A regional fire service needs a multirotor drone that carries a sealed dry-powder extinguisher over a fire that crews cannot approach and discharges it from the handset. Two people take it from a van shelf, make it ready and fly it over rough ground. Afterwards they change the extinguisher and the battery in the open, in gloves. The service's own workshop has a saw, a lathe and a milling machine, and must be able to replace damaged pieces.

The extinguisher is bought sealed and certified. It weighs 13.5 kg full, is 340 mm across, and is 236 mm from the top of its hanger to its outlet. The hanger is a 76 mm flange, 9 mm thick, on a 40 mm neck. The starter takes 12 V, 1 A. It must not fire through one failed switch, and the crew must be able to make it safe on the ground.

| Need | Target or limit |
|---|---|
| Volume | 60 a year |
| Take-off mass | 37 kg target, 46 kg limit |
| Hover | 18 minutes, 4.8 kW at 44.4 V |
| Stowed size, antennas included | 1,000 x 1,000 x 820 mm |
| Hard landing | 6 g vertically |
| Outlet above ground | at least 100 mm |
| One failed drive | controlled landing |
| Changing extinguisher or battery | no tools, neither disturbs the other |
| Weather | splashed water and powder kept out of the body's electronics |
| Build cost without battery and extinguisher | EUR 9,000 |

---

**What the brief fixes**

1. **Loads.** At 37 kg the aircraft weighs 363 N. The limit of 46 kg gives 451 N in hover and 46 x 9.81 x 6 = 2.7 kN in a hard landing. The extinguisher alone then pulls 800 N on its hanger.

**Lift that survives a dead drive**

2. **Six rotors.** Four are cheaper, but a four-rotor aircraft that loses one cannot stay level. Eight would add two complete drives to a tight mass and cost. With one of six dead and its opposite throttled back, four still carry the weight.

3. **30 x 10.5 inch folding propellers.** Six 762 mm discs need about 2.7 kW of ideal power at 37 kg, so 4.8 kW allows 56% overall efficiency. With 26 inch discs the ideal rises to 2.7 x 30/26 = 3.1 kW, which would need 64%, too much to expect of folding blades, motor and controller together. The motors stand at 815 mm radius, which leaves 53 mm between neighbouring discs.

4. **Direct-drive outrunners, 100 rpm/V.** Hover takes about 3,000 rpm, an estimate to be tested.
   - Torque in hover is at most 800 W / 314 rad/s = 2.55 N m, against 3 N m rated. At the 46 kg limit it could reach 2.55 x 46/37 = 3.2 N m, so that mass is for short flights only.
   - At 4,400 rpm thrust is 60.5 x (4,400/3,000)² = 130 N and torque about 5.5 N m, against 6 N m peak.
   - 6 N m takes 6 / 0.095 = 63 A, within the 80 A controller and the 90 A arm plug.
   - At 44.4 V the no-load speed is only 4,440 rpm, so the full 130 N needs a fresh pack.

   Motor kits are bought as stator and magnets. The two 6901 bearings are bought too; the shaft and the bell are our own.

**Arms that fit a van shelf**

5. **Arms fold down.** Unfolded, the aircraft is 2.4 m across. Folded sideways, each outer arm, 436 mm to the rotor, would have to pass outside the next hinge, 379 mm away. The motors would then fill the 1,000 mm limit with nothing to spare. Folded down, the arms use the height that the extinguisher needs anyway. The pins stand 507 mm up, and the motors swing about 24 mm clear of the ground.

6. **Hinge pin under the tube.** Thrust closes the upper faces. The moment is 130 N x 0.436 m = 57 N m. Over 34.5 mm, from the pin to the middle of the wall at the crown, that is 1.6 kN, or 16 MPa in the 8 mm pin in double shear. A threaded sleeve closes round both halves and holds the arm when the load reverses on landing. Its mouth closes up to a step on the fixed half, so a half-locked arm shows. The price is nearly eleven turns per arm.

7. **Aluminium tube, 40 x 1.5.** The worst section is the locating hole in the outer clamp: 130 N x 0.69 m = 90 N m gives about 60 MPa, and some 180 MPa at the hole's edge, against 276 MPa yield. Carbon tube would save about 0.8 kg over six arms. The cost aim decides for aluminium, which the workshop can saw and drill.

**A body that opens from above**

8. **Two 2 mm plates, 50 mm apart, with two clamps per arm.** Clamp screws are reached through the top plate, so an arm comes out with the plate on. A 108 mm hatch gives access to terminals and plugs.

9. **Sintered nylon shell and canopy.** At 60 a year they need no mould. Slotted screw holes take up shrinkage. A foam seal, O-rings at the arms, foam bungs in the tubes and a sealant bead close the bay's main joints. The drives stay open for cooling and drain through their vents.

**Extinguisher and battery that leave by different doors**

10. **Battery above extinguisher, both under the body.** A battery on the roof would put its heavy leads beside the satellite receiver's compass. The extinguisher slides into a shoe from the nose, and the battery slides into a trough from the left. A ball lock pin keeps each one, and two straps hold the battery down.

11. **Folded trough, 2.5 mm sheet, sides 36 mm high.** At 6 g the two loads bend it with about 56 N m, which gives 32 MPa. A flat strip of the same width and thickness would see about 480 MPa.

12. **Splayed legs, 18 x 2 tube, with a low cross brace.** Each leg takes 677 N. Tied only at the trough, it would bend with 677 N x 163 mm = 111 N m, or 305 MPa, beyond yield. A brace at 100 mm height cuts the lever to 39 mm and the bending stress to 72 MPa. The upper rungs are solid 12 mm bar, screwed between the legs. At their bolt holes they see about 190 MPa, against 276 MPa yield. Nothing is welded, so the tubes keep their temper and can be replaced singly.

**Current and firing**

13. **One pack, 44.4 V x 34 Ah = 1,510 Wh.** Hover draws 4,800 / 44.4 = 108 A, and peak torque on all six about 380 A for seconds. The connector carries 250 A steadily and 500 A for 30 s. Leads of 25 mm² run to the distribution board. They pass the rear clamps with only about 2.5 mm to spare, and chafed through they could short and burn. A nylon saddle screwed to the bottom plate therefore holds them: its cheeks end 2 mm short of the clamps' corners and stop the leads from swinging toward them, and a cable tie through it keeps the leads down. Each arm's supply is a twisted pair, to spare the compass, and crosses the hinge in an open window.

14. **Starter behind a pull plug and two switches in series.** One failed switch cannot fire it, and pulling the plug makes it safe.

**Making, at 60 sets a year**

- Plates, deck and trough: laser-cut; only the trough is bent.
- Tubes: sawn; all but the skids are then drilled in jigs.
- Hinges, sleeves, stator carriers, shafts and bells: turned, then milled where needed. Sliding faces are hard anodised.
- Clamps, motor housings, hubs, leg sockets and shoe: milled from 6061-T6.
- Shells, tees, guards and lead saddle: sintered PA12.
- Seals and pads: laser-cut from foam and rubber sheet.
- Bought: blades in balanced pairs, bearings, bushes, pins, controllers, radio, sensors and battery.

**Assembly and service**

1. Balance the bells with their magnets, build the motors, and fit each motor with its controller to a housing.
2. Slide the sleeve onto the outer hinge half. Join tubes and hinge halves with epoxy and cross bolts, add the drive and its propeller, and pin the hinge.
3. Fit saddles, distribution board and leads to the bottom plate, then the shell.
4. Slide the arms in through the shell. Add caps, locating screws and top plate.
5. Build the landing gear with trough and shoe, and screw it on from above.
6. Fit electronics and canopy. Calibrate with the propellers taken off.
7. In service, raise the arms, then slide in extinguisher and battery in either order. Connect the starter last, with the pull plug out.

**Check against the brief**

- Volume, 60 a year: met; no process needs a special mould or die.
- Take-off mass, 37 kg: missed. The estimate is 38.6 kg before cables, still to be weighed. Carbon tubes would not close the gap: does the service accept more than 37 kg and 4.8 kW, within the 46 kg limit?
- Limit, 46 kg: met on that estimate, but to be summed again with the larger pack.
- Hover power, 4.8 kW: missed. 4.8 x (38.6/37)^1.5 = 5.1 kW.
- Endurance, 18 minutes: missed. 1,510 Wh / 5.1 kW is just under 18 minutes to empty, with no reserve. The pack must grow to give 18 minutes and a landing reserve; its capacity has to be worked out, and costs mass and trough length.
- Stowed size: met, about 900 x 830 x 735 mm against 1,000 x 1,000 x 820 mm.
- Landing at 6 g: to be tested where the ground bears only on the skids' ends. There 677 N x 168 mm = 114 N m bends the 20 x 3 tube at 114 N m / 597 mm³ = 191 MPa, against 276 MPa yield. A 1.5 mm wall would save 0.2 kg, but would see about 300 MPa. As the skids bend they also wrench the tees on the legs, so a drop onto the skids' ends must prove both. On even ground skids, legs, rungs and trough hold by calculation. The printed tees are to be tested: the brace pulls about 0.8 kN, and if its M3 bolt took all of that, it would press on the nylon at about 45 MPa, near the nylon's strength.
- Outlet: met, 150 mm against 100 mm.
- One failed drive: to be tested. Four rotors give 520 N against 451 N, on a fresh pack. They can keep it level but not hold its heading, since neighbours turn opposite ways; how the controller lands it turning has to be worked out first. The controller is set to land while four rotors can still carry the aircraft; the pack voltage for that has to be measured, and sets the reserve.
- Changes without tools: met; pins, straps and plugs are worked by hand, and the extinguisher leaves at the nose, the battery to the left. Gloves are still to be tried: the pins' rings open 20 mm, and the straps have 8.5 mm above the battery. Whichever proves too tight must grow.
- Splash and powder: to be tested, once the belly grommet and the main plug are sealed; the grommet's 8 mm bore stands open round two 3 mm leads, and the plug has a 0.3 mm gap round it in the bottom plate.
- Safe firing: met by the planned circuit; if one switch fails closed, the second still holds the starter off, and the pull plug breaks the circuit. Discharge from the handset, through radio and flight controller, is to be tested.
- Cost: not costed. Aluminium tubes and mould-free shells serve it, but the sum against EUR 9,000 is due before release.
- Repair in the service's workshop: met for sawn, turned and milled pieces, and for the plates and deck, which can be milled from sheet. Sintered pieces, circuit boards and the bent trough need spares: will the service stock them?

Trade-offs I accept, except the pack, which stays open:

- The 6.5 kg pack is an optimistic size and mass. A stock pack could bring the aircraft to about 42 kg and 16 minutes, and would need a longer trough. Grown until hover takes the motors' rated torque, at 37 x 3 / 2.55 = 43.5 kg, it would hold about 1,730 Wh, or 17 minutes at 6.1 kW, so the larger pack must have lighter cells than stock and keep the aircraft within that mass.
- An arm dropped from level dents its stop, so arms are lowered by hand.
- The supply still disturbs the compass in hover, and the controller must correct for it from the measured current.

**Not to fly before the pack is settled**

The model that follows doesn't have the larger pack. That pack, the landing on four rotors with its measured voltage, the drop onto the skids' ends, the sealing of the belly and the cost sum hold up its release.

design.py (build123d, millimetres) builds the pieces and their assembly, and ends with product, the parts list, where each made piece names the folder of its shop programs. Its other words: bodies: what moves as one, the first standing still; joins: how the copies of a body hold; joints: a tree, each at 0 in the pose drawn; stops: copies that meet at the end of a range; cables: drawn only; order: each copy with the way it comes from, and how far; show: about six seconds of the product at work; carries: the load of its use; yearly: how many are made in a year; spec: the ratings, loads, sizes and flows of such a product; drives: what moves each axis; tools: tool points with their payload; balances: it walks, flies, swims or balances. Part 1 of 3:

FILE: design.py
"""Six-rotor powder firefighting drone, folded for transport. The nose is +x."""
import functools
import math

from build123d import *


# ---- layout
ARMS = (30, 90, 150, 210, 270, 330)  # bearings of the arms from the nose
MOTOR_R = 815  # centre to rotor axis, in flight
HINGE_R = 379  # centre to hinge pin
REACH = MOTOR_R - HINGE_R
ARM_Z = 520
FOLD = 94  # degrees from level to hanging
TUBE_D, TUBE_WALL = 40, 1.5
TUBE_START = 65
M3_CLEAR, M4_CLEAR, M5_CLEAR = 3.4, 4.5, 5.3
M4_CLOSE = 4.1  # holes of the screws that clock the arm tubes, and with them the rotor axes
M3_DEEP, M4_DEEP = 8, 8.5  # blind tapped holes
INSERT_D, INSERT_L = 4, 6  # heat-set insert M3
EDGE = 0.5  # lead-in chamfers

# ---- centre frame
PLATE_T, PLATE_GAP = 2, 50
FLOOR_Z, ROOF_Z = ARM_Z - PLATE_GAP / 2, ARM_Z + PLATE_GAP / 2  # inner faces of the plates
BELLY_Z, DECK_Z = FLOOR_Z - PLATE_T, ROOF_Z + PLATE_T  # their outer faces
CLAMP_R = (80, 125)
CLAMP_W, CLAMP_T, CLAMP_GAP, CLAMP_CROWN, CLAMP_EAR = 60, 12, 0.6, 38, 14
CLAMP_BOLT, CLAMP_SCREW = 25.6, 15
KEY_HOLE = 7.6  # over each clamp screw and locating screw, so that an arm comes out with the top plate on
HATCH_D, SIGNAL_R, FRONT_LEADS_X = 108, 48, 44  # terminals and plugs are reached through the hatch; the power board comes out with the top plate off
STANDOFF_D = 4.2  # clinch standoff M3
POWER_BOARD_D, POWER_BOARD_T, POWER_BOARD_LIFT = 100, 3, 16
POWER_BOARD_Z = BELLY_Z + POWER_BOARD_LIFT
POWER_BOARD_HOLES = [(sx * 22, sy * 38) for sx in (1, -1) for sy in (1, -1)]
TERMINALS, TERMINAL_W, TERMINAL_H, TERMINAL_THREAD = [(0, 12), (0, -12)], 13, 13.5, 10  # plus, minus: press-fit blocks, which hold the lugs off the board
TERMINAL_PINS, TERMINAL_PITCH, TERMINAL_HOLE = 5, 2.54, 1.5
LUG_W, LUG_T, LUG_PALM, LUG_BARREL, LUG_END, LOCK_WASHER_T = 14, 2.2, 12, 10, 28, 1.6  # cable lug 25 mm2, M6
GUARD_X, GUARD_W, GUARD_H, GUARD_PLAY = (-16, 8.5), 43, 19, 0.4
ARM_PLUG_R, ARM_PLUG, PLUG_PIN_R, PLUG_PITCH, PLUG_PIN_D = 29.5, (50, 21, 10.5), 33, 10.9, 3.8  # XT90PW with its sheathed plug, which stands in the tube's mouth
FEED_R, FEED_BEARING, FEED_PITCH = 32, 60, 4.6  # the power module's wires
WIRE_D, SIGNAL_D, SIGNAL_Z, BUNG_T, BUNG_SQUEEZE = 4.5, 2.5, 10, 3, 0.6  # the leads of an arm, and the foam bung round them
BUNG_R = TUBE_START + 30  # behind the plug, with room to pull it
DECK, DECK_T, DECK_LIFT, DECK_EAR = (60, 80), 1.5, 12, 10
DECK_HOLES = [(sx * 32, sy * 52) for sx in (1, -1) for sy in (1, -1)]
TRIGGER_BOARD, TRIGGER_BOARD_T, TRIGGER_LIFT, TRIGGER_Y = (88, 38), 1.6, 8, -99
TRIGGER_HOLES = [(sx * 40, sy * 15) for sx in (1, -1) for sy in (1, -1)]
TRIGGER_SOCKETS = {"supply": -29.5, "signals": -15, "left lamp": -2, "right lamp": 7, "starter": 18, "arming": 29}
TRIGGER_ROW = 10
CONTROLLER, RECEIVER, CONVERTER, RADAR = (54, 74, 18), (34, 54, 14), (56, 28, 14), (14, 48, 15)
RECEIVER_X, CONVERTER_Y, RADAR_X = -104, 99, 132
GNSS_D, GNSS_H, GNSS_X = 36, 12, 102
MAIN_PLUG, MAIN_PLUG_X, MAIN_PLUG_SCREW, MAIN_PLUG_H, MAIN_PLUG_MOUTH = (24, 40), -108, 26, 41, 8
BATTERY_PLUG_H, MAIN_LEAD_D, MAIN_LEAD_PITCH = 30, 8, 14  # thin-wall cable, 25 mm2
LEAD_TIE_X, LEAD_TIE_W, LEAD_TIE_T, LEAD_TIE_HEAD = -73, 2.5, 1, (3.6, 5, 4.7)  # keeps the main leads down in their saddle
LEAD_SADDLE_W, LEAD_SADDLE_L, LEAD_SADDLE_PLAY, LEAD_SADDLE_CHEEK, LEAD_SADDLE_FLOOR = 21, 8, 1, 3, 3  # holds them clear of the rear clamps' corners
LEAD_SADDLE_SCREWS = [(LEAD_TIE_X, s * 6.5) for s in (1, -1)]
GROMMET_HOLE, GROMMET_AT = 12, (106, 0)

# ---- body shell and canopy
BODY_NOSE, BODY_SIDE = (160, 55), (57, 150)  # corners of the octagon
BODY_CORNER, BODY_WALL = 12, 2.4
SKIRT_Z, SEAM_Z, CREASE_Z, CREST_Z = 486, 556, 558, 600
SHOULDER_SIDE, SHOULDER_CHEEK = 26.5, 32  # slopes of the canopy's facets, degrees
CANOPY_DROP, CANOPY_BLEND = 2.8, 25
RIM_W, RIM_T, SEAL_T, SEAL_SQUEEZE = 8, 4, 3, 1
RIM_Z = SEAM_Z - SEAL_T + SEAL_SQUEEZE
BOSS_D, BOSS_H, POST_D, CANOPY_SEAT = 14, 9, 7.6, 3
BODY_SCREWS = [(sx * 51, sy * 142) for sx in (1, -1) for sy in (1, -1)] + [(sx * 152, sy * 44) for sx in (1, -1) for sy in (1, -1)]  # clear of the radar's beam
BODY_SLOT, CANOPY_WELL = 4.4, 7  # slots toward the centre, and room for the heads, take up the printed pieces' shrinkage
BEAD_W, BEAD_H = 2.5, 2  # sealant between the bottom plate and the skirt
COLLAR_D, COLLAR_L, COLLAR_BORE = 54, 20, 41
COLLAR_SPIGOT_D, COLLAR_SPIGOT_L, COLLAR_GLAND_D, COLLAR_GLAND_Z = 47, 14, 42.5, 15  # an O-ring, squeezed 17%, seals on the tube
COLLAR_R = {30: 145, 90: 136, 150: 145, 210: 145, 270: 136, 330: 145}  # inner end, by arm
NOSE_W, NOSE_H, NOSE_T, NOSE_Z, NOSE_SCREW, NOSE_SEAT = 102, 44, 14, 522, 20, 4.5
LAMP_Y, LAMP_D, LAMP_BODY, LAMP_DEEP = 37, 17, 20, 9
CAMERA_W, CAMERA_DEEP, LENS_D = 19, 10, 12
ANTENNA_FOOT, ANTENNA_LEAN, ANTENNA_BEARING = (-55, 100, 584), 25, 118
ANTENNA_L, ANTENNA_PAD, ANTENNA_PAD_T = 162, 15, 6
SMA_D, SMA_PITCH, SMA_STUD, SMA_TAIL = 6.35, 0.7, ANTENNA_PAD_T + 4, ANTENNA_PAD_T + 12  # SMA bulkhead thread, 1/4-36 UNS

# ---- arm hinge: x along the arm from the pin, z up in flight
HINGE_D, SOCKET_D = 50, 40.3
PIN_D, PIN_L, PIN_DROP = 8, 32, 13
PIN_SEAT = PIN_D - 0.04  # the pin is h6, as the bushes ask
KNUCKLE, KNUCKLE_ROUND = 8.5, 5  # reach of the lugs past the pin
FORK_GAP, TONGUE_W, NOTCH_TOP = 16.2, 14, -3
BUSH_D, BUSH_L, BUSH_FLANGE, BUSH_T = 10, 7.5, 15, 1
BUSH_SINK = BUSH_D + 2 * BUSH_T  # countersinks clear the bend under each flange
STOP_DEEP, STOP_FLAT, NOTCH_DEEP = 10.5, 14, 13  # a flat under the knuckle meets the floor of the fork's slot, and ends the fold
STOP_HEEL, STOP_RELIEF = 5, 0.5  # next to the pin the flat is relieved, so that its heel swings clear of that floor
WINDOW_R, WINDOW_FLOOR, CUTTER_R = 18, -2, 3.5
LOCK_THREAD, LOCK_PITCH = 52, 1.5  # M52 x 1.5
ROOT_END, ROOT_LAND_D, ROOT_SOCKET, ROOT_BOLT = -63, 49, -15, -57
ROOT_COLLAR_D, ROOT_COLLAR = 59, (-50, -44)
ROOT_THREAD, ROOT_RELIEF_D = (-28, -15), 49
BOLT_GRIP = 44
HEAD_L, NECK_D, KNUCKLE_END, KNUCKLE_SOCKET, KNUCKLE_BOLT = 20, 45, 98, 18, 91
SLEEVE_D, SLEEVE_L, SLEEVE_LIP, SLEEVE_TAIL_D, SLEEVE_TAPER = 57, 58, 7, 53, 12
SLEEVE_THREAD_L, SLEEVE_RELIEF, SLEEVE_RELIEF_D, SLEEVE_PLAY, SLEEVE_TRAVEL = 16, 6, 52.4, 0.4, 57
CORD, GLAND_D, GLAND_W, GLAND_Z = 1.5, 47.5, 2, SLEEVE_L - SLEEVE_LIP / 2  # an O-ring in the lip, squeezed 17%, keeps the sleeve from shaking loose
SLEEVE_X = HEAD_L + SLEEVE_LIP - SLEEVE_L + SLEEVE_TRAVEL  # its mouth, run back
WITNESS_D, WITNESS_X = 55, SLEEVE_X - SLEEVE_TRAVEL - 0.5  # the sleeve is home when its mouth has closed up to this step of the collar
STOP_X, STOP_L, STOP_TIP_D = SLEEVE_X + SLEEVE_L, 20, 43
STOP_GRIP = 49

# ---- motor housing: origin where the rotor axis crosses the tube's
POD_D, POD_BOTTOM, POD_TOP, POD_WALL, POD_DECK = 89, -19, 8, 3, 4
NECK_OD, NECK_START, NECK_END, NECK_SOCKET, NECK_HOLE, NECK_BORE = 46, -85, -46, -50, 18, TUBE_D + 0.1
NECK_HOLE_Z, NECK_HOLE_L, LUG_BLEND, SHOULDER_X, SPOT_D = -7, 13, 7.5, -43, 8
LUG_Y, LUG_Z, LUG_SCREW_Y, LUG_SCREWS = 31.5, (-10, 6), 27, (-79, -66)
SLIT, SLIT_SAW_D, SLIT_END = 1.5, 40, (-67, 38)
PAD_Z, NECK_BOLT = -22, -72.5  # a bolt through neck and tube clocks and retains the drive
LIGHT, LIGHT_X, LIGHT_LEAD_X, LIGHT_LEAD_D, LIGHT_LEAD_L = (18, 22, 9), -55, -48, 2.5, 12
COVER_SCREW_R, COVER_BOSS_D, COVER_T, FIN_H, FIN_GAP, FIN_PITCH, FIN_GAPS = 39.5, 8, 2, 3, 4, 6, 7
POCKET_CORNER = 5.5
COVER_VENTS = [(x, s * 33) for x in (-12, 0, 12) for s in (1, -1)]  # cooling air and drains, beside the fins
COVER_VENT_D = 7
ESC, PHASE_HOLE_X, PHASE_HOLE_D = (56, 40, 15), -33.5, 12

# ---- 8120 outrunner, 100 rpm/V
STATOR_D, STATOR_BORE, STATOR_H, STATOR_Z, SLOTS, POLES = 81, 50, 20, 13, 36, 42
AIR_GAP, COIL_END = 0.4, 3
CARRIER_D, CARRIER_Z, CARRIER_TOP, CARRIER_LIP_D = 54, 7, 35, 21
CARRIER_SCREW_R, CARRIER_SCREW_L, CARRIER_VENT_R, CARRIER_VENT_D, CARRIER_PILOT = 19, 10, 18.5, 8, CARRIER_D + 0.06
SHAFT_D, BEARING_D, BEARING_W, BEARING_RING = 12, 24, 6, 15.8  # 6901
BEARING_SEAT = BEARING_D - 0.01  # M7; the lip, the spacer and the housing locate the outer rings
BEARING_Z = (CARRIER_Z, 27)
BEARING_TOP = BEARING_Z[1] + BEARING_W
RING_BORE, RING_Z, RING_TOP = 85.6, 9, 36.5
BELL_TOP, BELL_SPIGOT, BELL_WEB, BELL_RIM_BORE = 40, 33.5, 37.5, 82
BELL_BOSS_D, BELL_BOSS_TOP, BELL_HUB_Z, BELL_NOSE_D = 34, 44.5, 35.6, 15
BELL_VENT_R, BELL_VENT_D = 23, 6.5
SHAFT_END, SHAFT_HEAD_D, SHAFT_HEAD_T, PRESS, BOND = 3.5, 15, 1.5, 0.04, 0.05
CLIP_GROOVE_D, CLIP_GROOVE_W, CLIP_T = 11.5, 1.1, 1  # DIN 471, 12 x 1
SHIM_T = 0.1  # left out or doubled, to set the rotor's end play

# ---- folding propeller, 30 x 10.5 inch
PROP_R, PROP_PITCH, PIVOT_Y = 381, 267, 27
HUB_W, HUB_T, HUB_BLOCK, HUB_CAP_T, HUB_SCREW_R = 30, 9, 25.4, 5, 11.5
HUB_PAD, HUB_CHANNEL = 4, BELL_BOSS_D + 1  # the hub's ends reach down beside the bell's boss, to take the pivots' whole thread
PIVOT_D, PIVOT_L, PIVOT_SEAT, PIVOT_BORE = 8, 20, 2, 8.1
WASHER_T, BLADE_SHIM_T, WAVE_H = 1.6, 0.2, 0.6
HUB_FACE = BELL_BOSS_TOP + HUB_T
HUB_H = HUB_T - PIVOT_SEAT + PIVOT_L - HUB_CAP_T
ROOT_W, ROOT_T, ROOT_L, BLADE_CAMBER, EYE_D, EYE_T = 28, 10, 22, 0.04, 14, 10.6  # each eye holds 2.1 kN at full speed, at about 40 MPa
BLADE_Z = HUB_FACE + WASHER_T + EYE_T / 2
BLADE_ROWS = [  # from the pivot, width, edge thickness, aerofoil thickness on top of that, share of the full twist
    (ROOT_L, ROOT_W, ROOT_T, 0, 0), (33, 30, 8.4, 0.7, 0.15), (47, 36, 5, 2.2, 0.5), (64, 43, 2.4, 3.3, 0.85), (86, 48, 1.1, 3.7, 1),
    (115, 50, 0.9, 3.4, 1), (150, 49, 0.9, 3.3, 1), (190, 46, 0.9, 3.1, 1), (230, 42, 0.9, 2.8, 1), (268, 37, 0.9, 2.5, 1),
    (300, 32, 0.9, 2, 1), (325, 26, 0.9, 1.5, 1), (343, 20, 0.9, 1, 1), (PROP_R - PIVOT_Y, 12, 0.9, 0.6, 1)]
HOLDER_X, HOLDER_T, HOLDER_BORE, HOLDER_D, HOLDER_MOUTH = -237, 10, 38.8, 52, 36  # a clip for transport, taken off for flight
HOLDER_SPAN, HOLDER_BAR, HOLDER_SLOT, HOLDER_POST = 102, 6.2, (BLADE_Z - 3.1, BLADE_Z + 3.5), 6.2
HOLDER_CORNER = 4
BLADE_STRAP, BLADE_STRAP_W = (95, 8.6), 15  # inside; drawn tight round both blades, it keeps them in the holder's open slots

# ---- landing gear
LEG_D, LEG_WALL, LEG_X, LEG_SPLAY = 18, 2, 67, 24
SKID_D, SKID_WALL, SKID_L, SKID_Y = 20, 3, 512, 314
TEE_D, TEE_L, TEE_H, TEE_SEAT, TEE_SLIT, TEE_PLAY = 24, 42, 34, 12, 1.2, 0.1
TEE_SCREW, TEE_LUG_D, TEE_GRIP, TEE_PIN = 17, 8, 11, 25
FOOT_D = 26  # over the skid's tees and caps
SKID_Z = FOOT_D / 2
LEG_RUN = (BELLY_Z - SKID_Z) / math.cos(math.radians(LEG_SPLAY))  # skid axis to the bottom plate
RUNG_D, RUNG_Z, BRACE_Z = 12, 380, 100
RUNG_THREAD = 16  # the upper rungs are screwed through the legs' neutral axis, so that the legs keep their temper
SOCKET_L, SOCKET_BASE, SOCKET_W, SOCKET_SEAT, SOCKET_BOLT, SOCKET_SCREW = 46, 23, 50, 12, 35, 19
SOCKET_BORE, SPACER_D = LEG_D + 0.2, 8
CAP_L, CAP_END, CAP_BORE = 10, 2, 19.4

# ---- payload
BATTERY = (106, 312, 91)  # 3 litres for 1,510 Wh; it slides in between the legs from +y, and its leads leave that end
BATTERY_EDGE, PAD_T, END_PAD_T, BAY_PLAY, PAD_HOLE = 4, 5, 4, 1, 8
TRAY_T, TRAY_H, TRAY_BEND, TRAY_BOLT, TRAY_CORNER = 2.5, 36, 2.5, 20, 6
TRAY_BREAK = 0.3  # the cut edges are broken, so that they spare hands and straps
TRAY_W, TRAY_FLANGE_Y = BATTERY[0] + 2 * (BAY_PLAY + TRAY_T), (-154, 171)
TRAY_STOP_Y, TRAY_STOP_W, TRAY_STOP_H = -BATTERY[1] / 2 - END_PAD_T, 96, 46  # the end flange, by its inner face
TRAY_Z = RUNG_Z + RUNG_D / 2
BATTERY_Z = TRAY_Z + TRAY_T + PAD_T
LOCK_PIN_D, LOCK_PIN_HOLE, LOCK_PIN_PLAY, LOCK_PIN_TIP = 6, 6.1, 0.3, 7  # ball lock pins
BATTERY_PIN_Y, BATTERY_PIN_H, BATTERY_PIN_GRIP = BATTERY[1] / 2 + LOCK_PIN_PLAY + LOCK_PIN_D / 2, 27, 115
STRAP_W, STRAP_T, STRAP_Y = 25, 1.2, 64
ARMING_BOX, ARMING_H, ARMING_SCREW = (26, 26, 18), 31, 8
MODULE_D, MODULE_BOTTOM, MODULE_BAND, MODULE_TOP, MODULE_SEAM = 336, 166, (230, 292), 365, 261
MODULE_FLANGE_D, MODULE_FLANGE_T, MODULE_NECK_D, MODULE_GLAND = 76, 9, 40, (66, 0)
NOZZLE_D, NOZZLE_Z = 64, 150
SHOE_X, SHOE_W, SHOE_H, SHOE_CORNER, SHOE_PLAY, SHOE_LEAD = (-46, 70), 99, 14, 12, 0.4, 3  # the module's flange slides in from the nose
SHOE_SEAT = MODULE_FLANGE_T + SHOE_PLAY
SHOE_SCREWS = [(x, s * 44) for x in (42, -32) for s in (1, -1)]
MODULE_PIN_R, MODULE_PIN_DROP = MODULE_FLANGE_D / 2 + LOCK_PIN_PLAY + LOCK_PIN_D / 2, 5.5
MODULE_PIN_SLANT, MODULE_PIN_FACE, MODULE_PIN_GRIP = 20, 65, 100  # slanted, so that it pulls out past the leg
MODULE_PIN_SPAN = MODULE_PIN_GRIP - 0.5  # between the shoe's two flats
SHOE_NOTCH, SHOE_NOTCH_R, SHOE_LAND = 30, 7.5, 6  # its floor is the far flat, on which the drill starts and the pin's balls bear


def polar(r, degrees, across=0):
    a = math.radians(degrees)
    return r * math.cos(a) - across * math.sin(a), r * math.sin(a) + across * math.cos(a)


def leg_y(z):
    return SKID_Y - (z - SKID_Z) * math.tan(math.radians(LEG_SPLAY))


LOCATORS = [polar(r, a) for a in ARMS for r in CLAMP_R]
CLAMP_BOLTS, PLATE_SCREWS = ([polar(r, a, s * across) for a in ARMS for r in CLAMP_R for s in (1, -1)] for across in (CLAMP_BOLT, CLAMP_SCREW))
SOCKET_SCREWS = [(sx * LEG_X, sy * (leg_y(BELLY_Z) + s * SOCKET_SCREW)) for sy in (1, -1) for sx in (1, -1) for s in (1, -1)]
TRAY_BOLTS = [(sx * TRAY_BOLT, sy * leg_y(RUNG_Z)) for sy in (1, -1) for sx in (1, -1)]
FEEDS = [polar(FEED_R + n * FEED_PITCH, FEED_BEARING) for n in (0, 1)]  # plus, minus
COVER_SCREWS = [polar(COVER_SCREW_R, a) for a in range(45, 360, 90)]
CARRIER_SCREWS = [polar(CARRIER_SCREW_R, a) for a in range(45, 360, 90)]
CARRIER_VENTS = [polar(CARRIER_VENT_R, a) for a in range(0, 360, 90)]
HUB_SCREWS = [polar(HUB_SCREW_R, a) for a in range(45, 360, 90)]
BELL_VENTS = [polar(BELL_VENT_R, side + a) for side in (0, 180) for a in (-30, 0, 30)]  # clear of the hub
PIVOTS = [(0, PIVOT_Y), (0, -PIVOT_Y)]
INNER_TUBE_L = HINGE_R + ROOT_SOCKET - TUBE_START
OUTER_TUBE_L = REACH + NECK_SOCKET - KNUCKLE_SOCKET
LEG_L = round(LEG_RUN - SOCKET_SEAT - TEE_SEAT, 1)
INNER_TUBE_HOLE, OUTER_TUBE_HOLE, LEG_HOLE = HINGE_R + ROOT_BOLT - TUBE_START, KNUCKLE_BOLT - KNUCKLE_SOCKET, LEG_L + SOCKET_SEAT - SOCKET_BOLT
NECK_BOLT_HOLE, LOCATOR_HOLES = REACH + NECK_BOLT - KNUCKLE_SOCKET, [r - TUBE_START for r in CLAMP_R]
RUNG_RUN, BRACE_RUN = ((z - SKID_Z) / math.cos(math.radians(LEG_SPLAY)) for z in (RUNG_Z, BRACE_Z))  # up the leg, from the skid
RUNG_L, PIN_HOLE, RUNG_HOLE = 2 * (LEG_X - 7), TEE_PIN - TEE_SEAT, RUNG_RUN - TEE_SEAT
ARM_WIRE_Z = POWER_BOARD_Z + POWER_BOARD_T + ARM_PLUG[2] / 2 - ARM_Z
LOWER_RUNG_L = 2 * (LEG_X - TEE_SEAT)
BRACE_L = round(2 * (leg_y(BRACE_Z) - TEE_SEAT), 1)

# ---- half sections of the turned pieces: (diameter, place along the axis, chamfer)
ROOT_SECTION = [
    (SOCKET_D, ROOT_END, EDGE), (ROOT_LAND_D, ROOT_END, EDGE), (ROOT_LAND_D, ROOT_COLLAR[0]), (ROOT_COLLAR_D, ROOT_COLLAR[0], 1), (ROOT_COLLAR_D, ROOT_COLLAR[1], 1),
    (WITNESS_D, ROOT_COLLAR[1]), (WITNESS_D, WITNESS_X, EDGE), (ROOT_RELIEF_D, WITNESS_X), (ROOT_RELIEF_D, ROOT_THREAD[0]), (LOCK_THREAD, ROOT_THREAD[0]),
    (LOCK_THREAD, ROOT_THREAD[1] - 1), (HINGE_D, ROOT_THREAD[1]), (HINGE_D, KNUCKLE), (0, KNUCKLE), (0, ROOT_SOCKET), (SOCKET_D, ROOT_SOCKET)]
KNUCKLE_SECTION = [
    (0, -KNUCKLE), (HINGE_D, -KNUCKLE), (HINGE_D, HEAD_L, 0.3), (NECK_D, HEAD_L), (NECK_D, KNUCKLE_END, EDGE), (SOCKET_D, KNUCKLE_END, EDGE),
    (SOCKET_D, KNUCKLE_SOCKET), (0, KNUCKLE_SOCKET)]
SLEEVE_SECTION = [
    (LOCK_THREAD, 0, EDGE), (SLEEVE_D, 0, EDGE), (SLEEVE_D, SLEEVE_L - SLEEVE_TAPER), (SLEEVE_TAIL_D, SLEEVE_L), (NECK_D + SLEEVE_PLAY, SLEEVE_L, EDGE),
    (NECK_D + SLEEVE_PLAY, GLAND_Z + GLAND_W / 2), (GLAND_D, GLAND_Z + GLAND_W / 2), (GLAND_D, GLAND_Z - GLAND_W / 2), (NECK_D + SLEEVE_PLAY, GLAND_Z - GLAND_W / 2),
    (NECK_D + SLEEVE_PLAY, SLEEVE_L - SLEEVE_LIP), (HINGE_D + SLEEVE_PLAY, SLEEVE_L - SLEEVE_LIP), (HINGE_D + SLEEVE_PLAY, SLEEVE_THREAD_L + SLEEVE_RELIEF),
    (SLEEVE_RELIEF_D, SLEEVE_THREAD_L + SLEEVE_RELIEF), (SLEEVE_RELIEF_D, SLEEVE_THREAD_L), (LOCK_THREAD, SLEEVE_THREAD_L)]
COLLAR_SECTION = [
    (COLLAR_BORE, 0), (COLLAR_SPIGOT_D, 0, EDGE), (COLLAR_SPIGOT_D, COLLAR_SPIGOT_L), (COLLAR_D, COLLAR_SPIGOT_L), (COLLAR_D, COLLAR_L, 2), (COLLAR_BORE, COLLAR_L, 1),
    (COLLAR_BORE, COLLAR_GLAND_Z + GLAND_W / 2), (COLLAR_GLAND_D, COLLAR_GLAND_Z + GLAND_W / 2), (COLLAR_GLAND_D, COLLAR_GLAND_Z - GLAND_W / 2), (COLLAR_BORE, COLLAR_GLAND_Z - GLAND_W / 2)]
CARRIER_SECTION = [
    (BEARING_SEAT, CARRIER_Z, 0.3), (CARRIER_D, CARRIER_Z, 0.3), (CARRIER_D, STATOR_Z), (STATOR_BORE - BOND, STATOR_Z), (STATOR_BORE - BOND, CARRIER_TOP, EDGE),
    (CARRIER_LIP_D, CARRIER_TOP), (CARRIER_LIP_D, BEARING_TOP), (BEARING_SEAT, BEARING_TOP)]
SPACER_L = BEARING_Z[1] - BEARING_Z[0] - BEARING_W
SPACER_SECTION = [(CARRIER_LIP_D, 0), (BEARING_D - 0.1, 0, 0.3), (BEARING_D - 0.1, SPACER_L, 0.3), (CARRIER_LIP_D, SPACER_L)]
RING_SECTION = [(RING_BORE, RING_Z), (POD_D, RING_Z, 0.3), (POD_D, RING_TOP, 0.3), (RING_BORE, RING_TOP, 0.3)]
BELL_SECTION = [
    (SHAFT_D, BEARING_TOP), (BELL_NOSE_D, BEARING_TOP), (BELL_NOSE_D, BELL_SPIGOT), (RING_BORE - BOND, BELL_SPIGOT, 0.3), (RING_BORE - BOND, RING_TOP), (POD_D, RING_TOP),
    (POD_D, BELL_TOP, 1), (BELL_BOSS_D, BELL_TOP), (BELL_BOSS_D, BELL_BOSS_TOP, EDGE), (SHAFT_D, BELL_BOSS_TOP, EDGE)]
CLIP_TOP = CARRIER_Z - SHIM_T
CLIP_Z = CLIP_TOP - CLIP_GROOVE_W
SHAFT_SECTION = [
    (0, SHAFT_END), (SHAFT_D, SHAFT_END, EDGE), (SHAFT_D, CLIP_Z), (CLIP_GROOVE_D, CLIP_Z), (CLIP_GROOVE_D, CLIP_TOP), (SHAFT_D, CLIP_TOP),
    (SHAFT_D, BEARING_TOP + 1), (SHAFT_D + PRESS, BEARING_TOP + 2), (SHAFT_D + PRESS, BELL_BOSS_TOP), (SHAFT_HEAD_D - 0.05, BELL_BOSS_TOP),
    (SHAFT_HEAD_D - 0.05, BELL_BOSS_TOP + SHAFT_HEAD_T, 0.3), (0, BELL_BOSS_TOP + SHAFT_HEAD_T)]

UP, DOWN = (Align.CENTER, Align.CENTER, Align.MIN), (Align.CENTER, Align.CENTER, Align.MAX)


# ======== sketches that several pieces share
def chamfered(section):
    """The corners of a half section as (radius, place), with its chamfers cut."""
    corners = [Vector(p[0] / 2, p[1]) for p in section]
    points = []
    for k, (corner, entry) in enumerate(zip(corners, section)):
        neighbours = corners[k - 1], corners[(k + 1) % len(corners)]
        points += [corner + (n - corner).normalized() * entry[2] for n in neighbours] if len(entry) > 2 else [corner]
    return [(p.X, p.Y) for p in points]


def half_section(section, axis=Axis.Z):
    along_z = axis == Axis.Z
    with BuildSketch(Plane.XZ if along_z else Plane.XY) as half:
        with BuildLine():
            Polyline([(r, s) if along_z else (s, r) for r, s in chamfered(section)], close=True)
        make_face()
    return half.sketch


def octagon(inset=0):
    """The body's plan, set in from its skin."""
    quarter = [BODY_NOSE, BODY_SIDE]
    half = quarter + [(-x, y) for x, y in quarter[::-1]]
    with BuildSketch() as plan:
        Polygon(half + [(-x, -y) for x, y in half], align=None)
        if inset:
            offset(amount=-inset, kind=Kind.INTERSECTION)
        fillet(plan.vertices(), max(BODY_CORNER - inset, 3))
    return plan.sketch


def plate_plan(inset):
    """Either body plate, with the holes that both have."""
    outline = octagon(inset)
    with BuildSketch() as plan:
        add(outline)
        with Locations(PLATE_SCREWS + SOCKET_SCREWS):
            Circle(M4_CLEAR / 2, mode=Mode.SUBTRACT)
    return plan.sketch


def body_slots():
    """For the screws that go into the body shell, from above and from below."""
    with BuildSketch() as slots:
        with Locations([Pos(x, y) * Rot(0, 0, math.degrees(math.atan2(y, x))) for x, y in BODY_SCREWS]):
            SlotOverall(BODY_SLOT, M3_CLEAR)
    return slots.sketch


def antenna_seat(side):
    x, y, z = ANTENNA_FOOT
    return Pos(x, side * y, z) * Rot(0, 0, side * ANTENNA_BEARING) * Rot(0, ANTENNA_LEAN, 0)


# ======== body
@functools.cache
def canopy_form(drop=0.0, inset=0.0):
    """An arched roof with three flat shoulders on each side."""
    plan, length = octagon(inset), BODY_NOSE[0]
    cheek = math.degrees(math.atan2(BODY_NOSE[0] - BODY_SIDE[0], BODY_SIDE[1] - BODY_NOSE[1]))
    with BuildPart() as form:
        with BuildSketch(Plane.XZ):
            with BuildLine():
                arch = ThreePointArc((-length, CREASE_Z - drop), (0, CREST_Z - drop), (length, CREASE_Z - drop))
                Polyline(arch @ 1, (length, SKIRT_Z), (-length, SKIRT_Z), arch @ 0)
            make_face()
        extrude(amount=BODY_SIDE[1] + 1, both=True)
        for sy in (1, -1):
            for sx, bearing, slope in ((1, 90, SHOULDER_SIDE), (1, cheek, SHOULDER_CHEEK), (-1, 180 - cheek, SHOULDER_CHEEK)):
                facet = Pos(sx * BODY_SIDE[0], sy * BODY_SIDE[1], CREASE_Z - drop) * Rot(0, 0, sy * bearing) * Rot(0, slope, 0)
                split(bisect_by=Plane(facet), keep=Keep.BOTTOM)
        extrude(Pos(0, 0, SEAM_Z - drop) * plan, amount=CREST_Z - SEAM_Z + 5, mode=Mode.INTERSECT)
        fillet([edge for edge in form.edges() if (edge @ 0.5).Z > CREASE_Z + 10], CANOPY_BLEND - drop)
    return form.part


def make_canopy():
    skin, room, slots = canopy_form(), canopy_form(CANOPY_DROP, RIM_W), body_slots()
    with BuildPart() as canopy:
        add(skin)
        add(room, mode=Mode.SUBTRACT)
        with Locations([(x, y, SEAM_Z) for x, y in BODY_SCREWS]):
            Cylinder(BOSS_D / 2, CANOPY_SEAT, align=UP)
        add(skin, mode=Mode.INTERSECT)
        with Locations([(x, y, SEAM_Z + CANOPY_SEAT) for x, y in BODY_SCREWS]):
            Cylinder(CANOPY_WELL / 2, 10, align=UP, mode=Mode.SUBTRACT)  # screw wells
        extrude(Pos(0, 0, SEAM_Z) * slots, amount=CANOPY_SEAT, mode=Mode.SUBTRACT)
        with Locations(antenna_seat(1), antenna_seat(-1)):
            Cylinder(ANTENNA_PAD / 2, ANTENNA_PAD_T, align=DOWN)
            Cylinder(SMA_D / 2 + 0.15, 30, mode=Mode.SUBTRACT)
    return canopy.part


def make_body_shell():
    outside, inside, rim = octagon(), octagon(BODY_WALL), octagon(RIM_W)
    seats = [Rot(0, 0, a) * Pos(COLLAR_R[a] + COLLAR_SPIGOT_L, 0, ARM_Z) * Rot(0, 90, 0) for a in ARMS]  # of the collars' shoulders
    with BuildPart() as backing:  # where an arm meets the wall at a slant
        with Locations([seat * Pos(0, 0, -BODY_WALL) for seat in seats]):
            Cylinder(COLLAR_D / 2 + BODY_WALL, COLLAR_L, align=UP)
        extrude(Pos(0, 0, FLOOR_Z) * octagon(BODY_WALL / 2), amount=SEAM_Z - FLOOR_Z, mode=Mode.INTERSECT)
    with BuildPart() as shell:
        extrude(Pos(0, 0, SKIRT_Z) * outside, amount=SEAM_Z - SKIRT_Z)
        extrude(Pos(0, 0, SKIRT_Z) * inside, amount=RIM_Z - RIM_T - SKIRT_Z, mode=Mode.SUBTRACT)
        extrude(Pos(0, 0, RIM_Z) * inside, amount=SEAL_T, mode=Mode.SUBTRACT)  # the seal's ledge
        extrude(Pos(0, 0, SKIRT_Z) * rim, amount=SEAM_Z - SKIRT_Z, mode=Mode.SUBTRACT)
        for z, high in ((FLOOR_Z, BOSS_H), (RIM_Z - BOSS_H, BOSS_H + SEAM_Z - RIM_Z)):  # the upper posts bear the canopy's screws
            with Locations([(x, y, z) for x, y in BODY_SCREWS]):
                Cylinder(BOSS_D / 2, BOSS_H, align=UP)
                Cylinder(POST_D / 2, high, align=UP)
                Cylinder(INSERT_D / 2, high, align=UP, mode=Mode.SUBTRACT)
        add(backing.part)
        with Locations(seats):
            Cylinder(COLLAR_D / 2 + 0.1, COLLAR_L, align=UP, mode=Mode.SUBTRACT)
            Cylinder(COLLAR_SPIGOT_D / 2 + 0.1, COLLAR_L, align=DOWN, mode=Mode.SUBTRACT)
        with BuildSketch(Plane.YZ.offset(BODY_NOSE[0])):
            with Locations([(y, NOSE_Z) for y in (LAMP_Y, 0, -LAMP_Y)]):
                Circle(4)  # leads of the lamps and the camera
        extrude(amount=-BODY_WALL, mode=Mode.SUBTRACT)
        with Locations([Pos(BODY_NOSE[0], y, NOSE_Z) * Rot(0, 90, 0) for y in (NOSE_SCREW, -NOSE_SCREW)]):
            Cylinder(5, BOSS_H, align=DOWN)
            Cylinder(INSERT_D / 2, BOSS_H, align=DOWN, mode=Mode.SUBTRACT)
    return shell.part


def make_canopy_seal():
    outside, inside = octagon(BODY_WALL + 0.2), octagon(RIM_W)
    with BuildPart() as seal:
        with BuildSketch():
            add(outside)
            add(inside, mode=Mode.SUBTRACT)
            with Locations(BODY_SCREWS):
                Circle(BOSS_D / 2)
                Circle(POST_D / 2 + 0.1, mode=Mode.SUBTRACT)
            add(outside, mode=Mode.INTERSECT)
        extrude(amount=SEAL_T)
    return seal.part


def make_arm_collar():
    half = half_section(COLLAR_SECTION)
    with BuildPart() as collar:
        revolve(half, Axis.Z)
    return collar.part


def make_nose_panel():
    """Lies on its back: x across the aircraft, z forward."""
    with BuildPart() as panel:
        with BuildSketch():
            RectangleRounded(NOSE_W, NOSE_H, 9)
        extrude(amount=NOSE_T)
        fillet(panel.edges().group_by(Axis.Z)[-1], 3)
        with Locations((LAMP_Y, 0), (-LAMP_Y, 0)):
            Cylinder(LAMP_BODY / 2 + 0.15, LAMP_DEEP, align=UP, mode=Mode.SUBTRACT)
            Cylinder(LAMP_D / 2 + 0.15, NOSE_T, align=UP, mode=Mode.SUBTRACT)
        Box(CAMERA_W + 0.3, CAMERA_W + 0.3, CAMERA_DEEP, align=UP, mode=Mode.SUBTRACT)
        Cylinder(LENS_D / 2 + 0.2, NOSE_T, align=UP, mode=Mode.SUBTRACT)
        with Locations((NOSE_SCREW, 0, NOSE_SEAT), (-NOSE_SCREW, 0, NOSE_SEAT)):
            Cylinder(3.3, NOSE_T, align=UP, mode=Mode.SUBTRACT)  # screw wells
            Cylinder(M3_CLEAR / 2, NOSE_T, mode=Mode.SUBTRACT)
        with BuildSketch():
            with Locations((0, 16), (0, -16)):
                SlotOverall(56, 6)  # coring
        extrude(amount=NOSE_T - 4, mode=Mode.SUBTRACT)
    return panel.part


def make_bottom_plate():
    plan, slots = plate_plan(BODY_WALL + 0.4), body_slots()
    with BuildPart() as plate:
        with BuildSketch():
            add(plan)
            add(slots, mode=Mode.SUBTRACT)
            with Locations([(MAIN_PLUG_X, s * MAIN_PLUG_SCREW) for s in (1, -1)] + LEAD_SADDLE_SCREWS):
                Circle(M3_CLEAR / 2, mode=Mode.SUBTRACT)
            with Locations(POWER_BOARD_HOLES):
                Circle(STANDOFF_D / 2, mode=Mode.SUBTRACT)
            with Locations(GROMMET_AT):
                Circle(GROMMET_HOLE / 2, mode=Mode.SUBTRACT)
            with Locations((MAIN_PLUG_X, 0)):
                RectangleRounded(MAIN_PLUG[0] + 0.6, MAIN_PLUG[1] + 0.6, 3, mode=Mode.SUBTRACT)
        extrude(amount=PLATE_T)
    return plate.part


def make_top_plate():
    plan = plate_plan(RIM_W + 1)
    with BuildPart() as plate:
        with BuildSketch():
            add(plan)
            with Locations(BODY_SCREWS):
                Circle(BOSS_D / 2 + 1.5, mode=Mode.SUBTRACT)
            Circle(HATCH_D / 2, mode=Mode.SUBTRACT)
            with Locations(CLAMP_BOLTS + LOCATORS):
                Circle(KEY_HOLE / 2, mode=Mode.SUBTRACT)
            with Locations(DECK_HOLES + [(x, y + TRIGGER_Y) for x, y in TRIGGER_HOLES]):
                Circle(STANDOFF_D / 2, mode=Mode.SUBTRACT)
        extrude(amount=PLATE_T)
    return plate.part


def clamp_half(ear_hole, locator=False):
    """Lies flat: the tube's axis is z, the plate is screwed to its crown at y = -PLATE_GAP / 2."""
    with BuildPart() as clamp:
        with BuildSketch() as outline:
            with Locations((0, -CLAMP_GAP / 2)):
                Rectangle(CLAMP_W, CLAMP_EAR - CLAMP_GAP / 2, align=(Align.CENTER, Align.MAX))
                Rectangle(CLAMP_CROWN, (PLATE_GAP - CLAMP_GAP) / 2, align=(Align.CENTER, Align.MAX))
            fillet([v for v in outline.vertices() if abs(v.Y + CLAMP_EAR) < 0.01 and abs(v.X) < CLAMP_BOLT], 3)
            Circle(TUBE_D / 2, mode=Mode.SUBTRACT)
        extrude(amount=CLAMP_T / 2, both=True)
        with BuildSketch(Plane.XZ):
            with Locations((CLAMP_BOLT, 0), (-CLAMP_BOLT, 0)):
                Circle(ear_hole / 2)
        extrude(amount=PLATE_GAP, mode=Mode.SUBTRACT)
        with BuildSketch(Plane.XZ.offset(PLATE_GAP / 2)):
            with Locations((CLAMP_SCREW, 0), (-CLAMP_SCREW, 0)):
                Circle(2)  # M4
        extrude(amount=-M4_DEEP, mode=Mode.SUBTRACT)
        if locator:
            Cylinder(2, PLATE_GAP / 2, rotation=(90, 0, 0), align=UP, mode=Mode.SUBTRACT)  # M4: the screw's tip stands in a hole of the tube
    return clamp.part


def make_clamp_saddle():
    return clamp_half(4)  # M4


def make_clamp_cap():
    return clamp_half(M4_CLEAR, locator=True)


def flat_card(width, depth, thickness, corner, holes, hole_d):
    with BuildPart() as card:
        with BuildSketch():
            RectangleRounded(width, depth, corner)
            with Locations(holes):
                Circle(hole_d / 2, mode=Mode.SUBTRACT)
        extrude(amount=thickness)
    return card.part


def make_controller_deck():
    x, y = DECK_HOLES[0]
    with BuildPart() as deck:
        with BuildSketch():
            RectangleRounded(*DECK, 3)
            for s in (1, -1):
                SlotCenterToCenter(2 * math.hypot(x, y), DECK_EAR, rotation=s * math.degrees(math.atan2(y, x)))
            with Locations(DECK_HOLES):
                Circle(M3_CLEAR / 2, mode=Mode.SUBTRACT)
        extrude(amount=DECK_T)
    return deck.part


def make_trigger_board():
    return flat_card(*TRIGGER_BOARD, TRIGGER_BOARD_T, 2, TRIGGER_HOLES, 3.2)


def make_power_board():
    with BuildPart() as board:
        with BuildSketch():
            Circle(POWER_BOARD_D / 2)
            with Locations(POWER_BOARD_HOLES):
                Circle(3.2 / 2, mode=Mode.SUBTRACT)
            with Locations([polar(PLUG_PIN_R, a, s * PLUG_PITCH / 2) for a in ARMS for s in (1, -1)]):
                Circle(PLUG_PIN_D / 2, mode=Mode.SUBTRACT)
            with Locations(TERMINALS), GridLocations(TERMINAL_PITCH, TERMINAL_PITCH, TERMINAL_PINS, TERMINAL_PINS):
                Circle(TERMINAL_HOLE / 2, mode=Mode.SUBTRACT)
        extrude(amount=POWER_BOARD_T)
    return board.part


def make_terminal_guard():
    """Slips over both terminals: its channels keep the lugs from turning, and its middle wall parts them."""
    back, front = GUARD_X
    with BuildPart() as guard:
        with BuildSketch():
            with Locations(((back + front) / 2, 0)):
                RectangleRounded(front - back, GUARD_W, 2)
            with Locations(TERMINALS):
                Rectangle(TERMINAL_W + GUARD_PLAY, TERMINAL_W + GUARD_PLAY, mode=Mode.SUBTRACT)
        extrude(amount=GUARD_H)
        with Locations([(x, y, TERMINAL_H - GUARD_PLAY) for x, y in TERMINALS]):
            Box(2 * LUG_END, LUG_W + GUARD_PLAY, GUARD_H, align=UP, mode=Mode.SUBTRACT)
    return guard.part


def make_lead_saddle():
    """Stands on the bottom plate, x along the main leads. They lie in its trough, and the tie runs through the eye below."""
    floor = LUG_AXIS_Z - FLOOR_Z - MAIN_LEAD_D / 2
    with BuildPart() as saddle:
        with BuildSketch(Plane.YZ):
            Rectangle(LEAD_SADDLE_W, floor + MAIN_LEAD_D / 2 + LEAD_SADDLE_CHEEK, align=(Align.CENTER, Align.MIN))
            with Locations((0, floor)):
                RectangleRounded(2 * MAIN_LEAD_D + LEAD_SADDLE_PLAY, 2 * MAIN_LEAD_D, MAIN_LEAD_D / 2, align=(Align.CENTER, Align.MIN), mode=Mode.SUBTRACT)
        extrude(amount=LEAD_SADDLE_L / 2, both=True)
        with Locations((0, 0, floor - LEAD_SADDLE_FLOOR)):
            Box(LEAD_TIE_W + 1, 2 * LEAD_SADDLE_W, 3 * LEAD_TIE_T, align=DOWN, mode=Mode.SUBTRACT)
        with Locations([(0, y, 0) for _, y in LEAD_SADDLE_SCREWS]):
            Cylinder(INSERT_D / 2, BOSS_H, align=UP, mode=Mode.SUBTRACT)
    return saddle.part


# ======== arms
def tube(d, wall, length, across=(), upright=(), on_top=()):
    """Along x from 0, with holes (place, diameter): through along y, through along z, and in the upper wall only."""
    with BuildPart() as pipe:
        with BuildSketch(Plane.YZ):
            Circle(d / 2)
            Circle(d / 2 - wall, mode=Mode.SUBTRACT)
        extrude(amount=length)
        for holes, turn, align in ((across, 90, Align.CENTER), (upright, 0, Align.CENTER), (on_top, 0, UP)):
            for x, hole_d in holes:
                with Locations((x, 0, 0)):
                    Cylinder(hole_d / 2, 2 * d, rotation=(turn, 0, 0), align=align, mode=Mode.SUBTRACT)
    return pipe.part


def make_inner_tube():
    return tube(TUBE_D, TUBE_WALL, INNER_TUBE_L, [(INNER_TUBE_HOLE, M4_CLOSE)], on_top=[(x, M4_CLOSE) for x in LOCATOR_HOLES])


def make_outer_tube():
    return tube(TUBE_D, TUBE_WALL, OUTER_TUBE_L, [(OUTER_TUBE_HOLE, M4_CLOSE)], upright=[(NECK_BOLT_HOLE, M4_CLOSE)])


def make_tube_bung():
    """Shuts an inner tube against spray and powder. Lies flat: x across the arm, y up."""
    with BuildPart() as bung:
        with BuildSketch():
            Circle((TUBE_D + BUNG_SQUEEZE) / 2 - TUBE_WALL)
            with Locations([(s * PLUG_PITCH / 2, ARM_WIRE_Z) for s in (1, -1)]):
                Circle(WIRE_D / 2, mode=Mode.SUBTRACT)
            with Locations((0, SIGNAL_Z)):
                Circle(SIGNAL_D / 2, mode=Mode.SUBTRACT)
        extrude(amount=BUNG_T)
    return bung.part


def wire_window():
    with BuildSketch(Plane.YZ) as window:
        Circle(WINDOW_R)
        with Locations((0, WINDOW_FLOOR)):
            Rectangle(HINGE_D, HINGE_D, align=(Align.CENTER, Align.MAX), mode=Mode.SUBTRACT)
        fillet(window.vertices().group_by(Axis.Y)[0], CUTTER_R + 1)
    return window.sketch


def hinge_lugs(way, inner, outer):
    """Eyes that stand past the butt face, from inner to outer on each side of the middle."""
    with BuildPart() as lugs:
        with BuildSketch(Plane.XZ.offset(-outer)):
            with Locations((0, -PIN_DROP)):
                RectangleRounded(2 * KNUCKLE, 2 * KNUCKLE, KNUCKLE_ROUND)
            Rectangle(2 * KNUCKLE, HINGE_D, align=(Align.MAX if way > 0 else Align.MIN, Align.MAX), mode=Mode.SUBTRACT)
        extrude(amount=2 * outer)
        if inner:
            Box(HINGE_D, 2 * inner, HINGE_D, mode=Mode.SUBTRACT)
    return lugs.part


def hinge_notches(inner, top):
    """The two lower corners of a butt face, outside inner."""
    with BuildSketch(Plane.YZ) as notches:
        with Locations([(s * (inner + HINGE_D / 2), top - HINGE_D / 2) for s in (1, -1)]):
            RectangleRounded(HINGE_D, HINGE_D, CUTTER_R)
    return notches.sketch


def make_hinge_root():
    half, lugs, window, flats = half_section(ROOT_SECTION, Axis.X), hinge_lugs(1, FORK_GAP / 2, PIN_L / 2), wire_window(), hinge_notches(PIN_L / 2, NOTCH_TOP)
    with BuildPart(mode=Mode.PRIVATE) as face_cut:
        Box(KNUCKLE + 1, 2 * HINGE_D, 2 * HINGE_D, align=(Align.MIN, Align.CENTER, Align.CENTER))
        add(lugs, mode=Mode.SUBTRACT)
    with BuildPart() as root:
        revolve(half, Axis.X)
        add(face_cut.part, mode=Mode.SUBTRACT)
        extrude(window, amount=ROOT_SOCKET - 1, mode=Mode.SUBTRACT)
        extrude(flats, amount=-KNUCKLE, mode=Mode.SUBTRACT)
        with Locations((-STOP_DEEP, 0, 0)):
            Box(HINGE_D, FORK_GAP, HINGE_D, align=(Align.MIN, Align.CENTER, Align.MAX), mode=Mode.SUBTRACT)
        with Locations([(ROOT_COLLAR[0], s * (BOLT_GRIP / 2 + 5), 0) for s in (1, -1)]):
            Box(20, 10, HINGE_D, align=(Align.MAX, Align.CENTER, Align.CENTER), mode=Mode.SUBTRACT)  # flats for the cross bolt
        with BuildSketch(Plane.XZ):
            with Locations((0, -PIN_DROP)):
                Circle(PIN_SEAT / 2)
            with Locations((ROOT_BOLT, 0)):
                Circle(M4_CLOSE / 2)
        extrude(amount=HINGE_D, both=True, mode=Mode.SUBTRACT)
    return root.part


def make_hinge_knuckle():
    half, tongue, window, notches = half_section(KNUCKLE_SECTION, Axis.X), hinge_lugs(-1, 0, TONGUE_W / 2), wire_window(), hinge_notches(TONGUE_W / 2, 0)
    with BuildPart(mode=Mode.PRIVATE) as face_cut:
        Box(KNUCKLE + 1, 2 * HINGE_D, 2 * HINGE_D, align=(Align.MAX, Align.CENTER, Align.CENTER))
        add(tongue, mode=Mode.SUBTRACT)
    with BuildPart() as knuckle:
        revolve(half, Axis.X)
        add(face_cut.part, mode=Mode.SUBTRACT)
        extrude(window, amount=KNUCKLE_SOCKET + 1, mode=Mode.SUBTRACT)
        extrude(Pos(0, 0, NOTCH_TOP + 2) * notches, amount=NOTCH_DEEP, mode=Mode.SUBTRACT)
        with Locations(Pos(0, 0, -PIN_DROP) * Rot(0, 90 - FOLD, 0) * Pos(0, 0, -STOP_DEEP)):
            Box(2 * STOP_FLAT, HINGE_D, 5, align=DOWN, mode=Mode.SUBTRACT)
            Box(2 * STOP_HEEL, HINGE_D, STOP_RELIEF, align=UP, mode=Mode.SUBTRACT)
        with BuildSketch(Plane.XZ):
            with Locations((0, -PIN_DROP)):
                Circle(BUSH_D / 2)
            with Locations((KNUCKLE_BOLT, 0)):
                Circle(M4_CLOSE / 2)
        extrude(amount=HINGE_D, both=True, mode=Mode.SUBTRACT)
        with Locations([Pos(0, s * TONGUE_W / 2, -PIN_DROP) * Rot(-s * 90, 0, 0) for s in (1, -1)]):
            Cone(BUSH_D / 2, BUSH_SINK / 2, BUSH_T, align=DOWN, mode=Mode.SUBTRACT)
    return knuckle.part


def make_lock_sleeve():
    """Knurled outside."""
    half = half_section(SLEEVE_SECTION)
    with BuildPart() as sleeve:
        revolve(half, Axis.Z)
    return sleeve.part


def make_sleeve_stop():
    """The tapered tail of the hinge, on which the sleeve rests when it is run back."""
    step, bolt = KNUCKLE_END - STOP_X, KNUCKLE_BOLT - STOP_X
    half = half_section([(NECK_D + 0.4, 0, EDGE), (SLEEVE_TAIL_D, 0), (SLEEVE_TAIL_D - 3, step), (STOP_TIP_D, STOP_L), (TUBE_D + 0.6, STOP_L), (TUBE_D + 0.6, step), (NECK_D + 0.4, step)])
    with BuildPart() as stop:
        revolve(half, Axis.Z)
        with Locations([Pos(0, s * STOP_GRIP / 2, bolt) * Rot(-s * 90, 0, 0) for s in (1, -1)]):
            Cylinder(5.8, 5, align=UP, mode=Mode.SUBTRACT)
            Cylinder(M4_CLEAR / 2, 10, mode=Mode.SUBTRACT)
    return stop.part


def make_blade_holder():
    """Lies flat: x across the arm, y toward the blades."""
    low, high = HOLDER_SLOT
    with BuildPart() as holder:
        with BuildSketch() as plan:
            Circle(HOLDER_D / 2)
            for s in (1, -1):
                with Locations(Pos(s * 30.5, 31) * Rot(0, 0, 90 - s * 24)):
                    SlotOverall(58, HOLDER_BAR + 1)
            with Locations((0, (low + high) / 2)):
                RectangleRounded(HOLDER_SPAN, high - low + 2 * HOLDER_BAR, HOLDER_CORNER)
            with Locations([(s * (HOLDER_POST + HOLDER_SPAN) / 2, (low + high) / 2) for s in (1, -1)]):
                RectangleRounded(HOLDER_SPAN, high - low, 2, mode=Mode.SUBTRACT)
            fillet([v for v in plan.vertices() if 0 < v.Y < low - HOLDER_BAR + 0.01 and abs(v.X) < HOLDER_SPAN / 2 - 5], 1)
            Circle(HOLDER_BORE / 2, mode=Mode.SUBTRACT)
            Rectangle(HOLDER_MOUTH, HOLDER_D, align=(Align.CENTER, Align.MAX), mode=Mode.SUBTRACT)
            fillet([v for v in plan.vertices() if v.Y < 0 and abs(abs(v.X) - HOLDER_MOUTH / 2) < 0.01], 1.5)
        extrude(amount=HOLDER_T)
    return holder.part


# ======== rotor drives
def pod_pocket():
    with BuildSketch() as pocket:
        Circle(POD_D / 2 - POD_WALL)
        with Locations(COVER_SCREWS):
            Circle(COVER_BOSS_D / 2, mode=Mode.SUBTRACT)
        fillet([v for v in pocket.vertices() if abs(v.Y) > 1 and math.hypot(v.X, v.Y) > POD_D / 2 - POD_WALL - 0.01], POCKET_CORNER)
    return pocket.sketch

def neck_profile():
    with BuildSketch(Plane.YZ) as neck:
        Circle(NECK_OD / 2)
        with Locations((0, LUG_Z[0])):
            Rectangle(LUG_Y, LUG_Z[1] - LUG_Z[0], align=(Align.MIN, Align.MIN))
        with Locations((0, PAD_Z)):
            Rectangle(NECK_OD, 5, align=(Align.CENTER, Align.MAX), mode=Mode.SUBTRACT)  # seat of the position light
        fillet([v for v in neck.vertices() if NECK_OD / 3 < v.X < LUG_Y - 1 and LUG_Z[0] - 0.01 < v.Y], LUG_BLEND)
    return neck.sketch


def make_motor_housing():
    pocket, neck = pod_pocket(), neck_profile()
    with BuildPart() as housing:
        with BuildSketch(Plane.XY.offset(POD_BOTTOM)) as pod:
            with BuildLine():
                shoulders = (SHOULDER_X, LUG_Y), (SHOULDER_X, -NECK_OD / 2)
                left, right = (polar(POD_D / 2, math.degrees(math.atan2(y, x) - math.copysign(math.acos(POD_D / 2 / math.hypot(x, y)), y))) for x, y in shoulders)
                Polyline(left, shoulders[0], (NECK_END, LUG_Y), (NECK_END, -NECK_OD / 2), shoulders[1], right)
                ThreePointArc(right, (POD_D / 2, 0), left)
            make_face()
            fillet(pod.vertices().group_by(Axis.X)[1], LUG_BLEND)
        extrude(amount=POD_TOP - POD_BOTTOM)
        extrude(Pos(NECK_START, 0, 0) * neck, amount=NECK_END - NECK_START)
        extrude(Pos(0, 0, POD_BOTTOM) * pocket, amount=POD_TOP - POD_DECK - POD_BOTTOM, mode=Mode.SUBTRACT)
        with Locations(Pos(NECK_START, 0, 0) * Rot(0, 90, 0)):
            Cylinder(NECK_BORE / 2, NECK_SOCKET - NECK_START, align=UP, mode=Mode.SUBTRACT)
            Cone(NECK_BORE / 2 + EDGE, NECK_BORE / 2, EDGE, align=UP, mode=Mode.SUBTRACT)
        with Locations(Pos(NECK_SOCKET, 0, NECK_HOLE_Z) * Rot(0, 90, 0)):
            Cylinder(NECK_HOLE / 2, NECK_HOLE_L, align=UP, mode=Mode.SUBTRACT)
        with BuildSketch():
            with Locations((SLIT_END[0] - SLIT_SAW_D / 2, SLIT_END[1])):
                SlotCenterToCenter(SLIT_SAW_D, SLIT_SAW_D)
        extrude(amount=SLIT / 2, both=True, mode=Mode.SUBTRACT)
        with Locations([(x, LUG_SCREW_Y, 0) for x in LUG_SCREWS]):
            Cylinder(M4_CLEAR / 2, 10, align=UP, mode=Mode.SUBTRACT)
            Cylinder(2, 10, align=DOWN, mode=Mode.SUBTRACT)  # M4
        with Locations([(x, LUG_SCREW_Y, LUG_Z[1]) for x in LUG_SCREWS]):
            Cylinder(SPOT_D / 2, 10, align=UP, mode=Mode.SUBTRACT)  # spot faces
        with Locations((NECK_BOLT, 0, PAD_Z + BOLT_GRIP)):
            Cylinder(SPOT_D / 2, 10, align=UP, mode=Mode.SUBTRACT)
            Cylinder(M4_CLOSE / 2, BOLT_GRIP, align=DOWN, mode=Mode.SUBTRACT)
        with Locations((0, 0, CARRIER_Z)):
            Cylinder(CARRIER_PILOT / 2, 2, align=UP, mode=Mode.SUBTRACT)  # pilot for the stator carrier
            Cylinder(CARRIER_LIP_D / 2, 10, mode=Mode.SUBTRACT)
        with Locations([(x, y, CARRIER_Z) for x, y in CARRIER_SCREWS]):
            Cylinder(M4_CLEAR / 2, 10, mode=Mode.SUBTRACT)
        with Locations([(x, y, CARRIER_Z) for x, y in CARRIER_VENTS]):
            Cylinder(CARRIER_VENT_D / 2, 10, mode=Mode.SUBTRACT)  # air passes from the cover's vents through the carrier to the bell's
        with Locations((PHASE_HOLE_X, 0, CARRIER_Z)):
            Cylinder(PHASE_HOLE_D / 2, 10, mode=Mode.SUBTRACT)
        with Locations([(x, y, POD_BOTTOM) for x, y in COVER_SCREWS]):
            Cylinder(1.5, M3_DEEP, align=UP, mode=Mode.SUBTRACT)  # M3
        with Locations((LIGHT_LEAD_X, 0, PAD_Z)):
            Cylinder(LIGHT_LEAD_D / 2, LIGHT_LEAD_L, align=UP, mode=Mode.SUBTRACT)
    return housing.part


def make_housing_cover():
    """The speed controller's heat sink: it is bonded on z = 0, the fins point down."""
    with BuildPart() as cover:
        Cylinder(POD_D / 2, COVER_T + FIN_H, align=DOWN)
        with BuildSketch(Plane.XY.offset(-COVER_T)):
            with GridLocations(0, FIN_PITCH, 1, FIN_GAPS):
                Rectangle(POD_D + 2, FIN_GAP)
            with Locations([(0, s * (FIN_PITCH * (FIN_GAPS + 1) / 2 - FIN_GAP / 2 + POD_D / 4)) for s in (1, -1)]):
                Rectangle(POD_D + 2, POD_D / 2)
        extrude(amount=-FIN_H, mode=Mode.SUBTRACT)
        with Locations(COVER_SCREWS):
            Cylinder(M3_CLEAR / 2, 20, mode=Mode.SUBTRACT)
        with Locations(COVER_VENTS):
            Cylinder(COVER_VENT_D / 2, 20, mode=Mode.SUBTRACT)
    return cover.part


def make_stator_carrier():
    half = half_section(CARRIER_SECTION)
    with BuildPart() as carrier:
        revolve(half, Axis.Z)
        with Locations([(x, y, CARRIER_Z) for x, y in CARRIER_SCREWS]):
            Cylinder(2, CARRIER_SCREW_L, align=UP, mode=Mode.SUBTRACT)  # M4
        with Locations([(x, y, CARRIER_Z) for x, y in CARRIER_VENTS]):
            Cylinder(CARRIER_VENT_D / 2, CARRIER_TOP, align=UP, mode=Mode.SUBTRACT)
    return carrier.part


def turned(section):
    half = half_section(section)
    with BuildPart() as piece:
        revolve(half, Axis.Z)
    return piece.part


def make_bearing_spacer():
    return turned(SPACER_SECTION)


def make_flux_ring():
    return turned(RING_SECTION)


def make_rotor_shaft():
    return turned(SHAFT_SECTION)


def make_bell_cap():
    half = half_section(BELL_SECTION)
    with BuildPart() as cap:
        revolve(half, Axis.Z)
        for inner, floor in ((BELL_NOSE_D, BELL_HUB_Z), (BELL_BOSS_D, BELL_WEB)):  # room for the carrier and the coils
            with BuildSketch(Plane.XY.offset(floor)):
                Circle(BELL_RIM_BORE / 2)
                Circle(inner / 2, mode=Mode.SUBTRACT)
            extrude(amount=BEARING_TOP - floor, mode=Mode.SUBTRACT)
        with Locations([(x, y, BELL_TOP) for x, y in HUB_SCREWS]):
            Cylinder(2, 20, mode=Mode.SUBTRACT)  # M4
        with Locations([(x, y, BELL_TOP) for x, y in BELL_VENTS]):
            Cylinder(BELL_VENT_D / 2, 20, mode=Mode.SUBTRACT)
    return cap.part


def hub_plan():
    with BuildSketch() as plan:
        SlotCenterToCenter(2 * PIVOT_Y, HUB_W, rotation=90)
        with Locations(HUB_SCREWS):
            Circle(M4_CLEAR / 2, mode=Mode.SUBTRACT)
    return plan.sketch
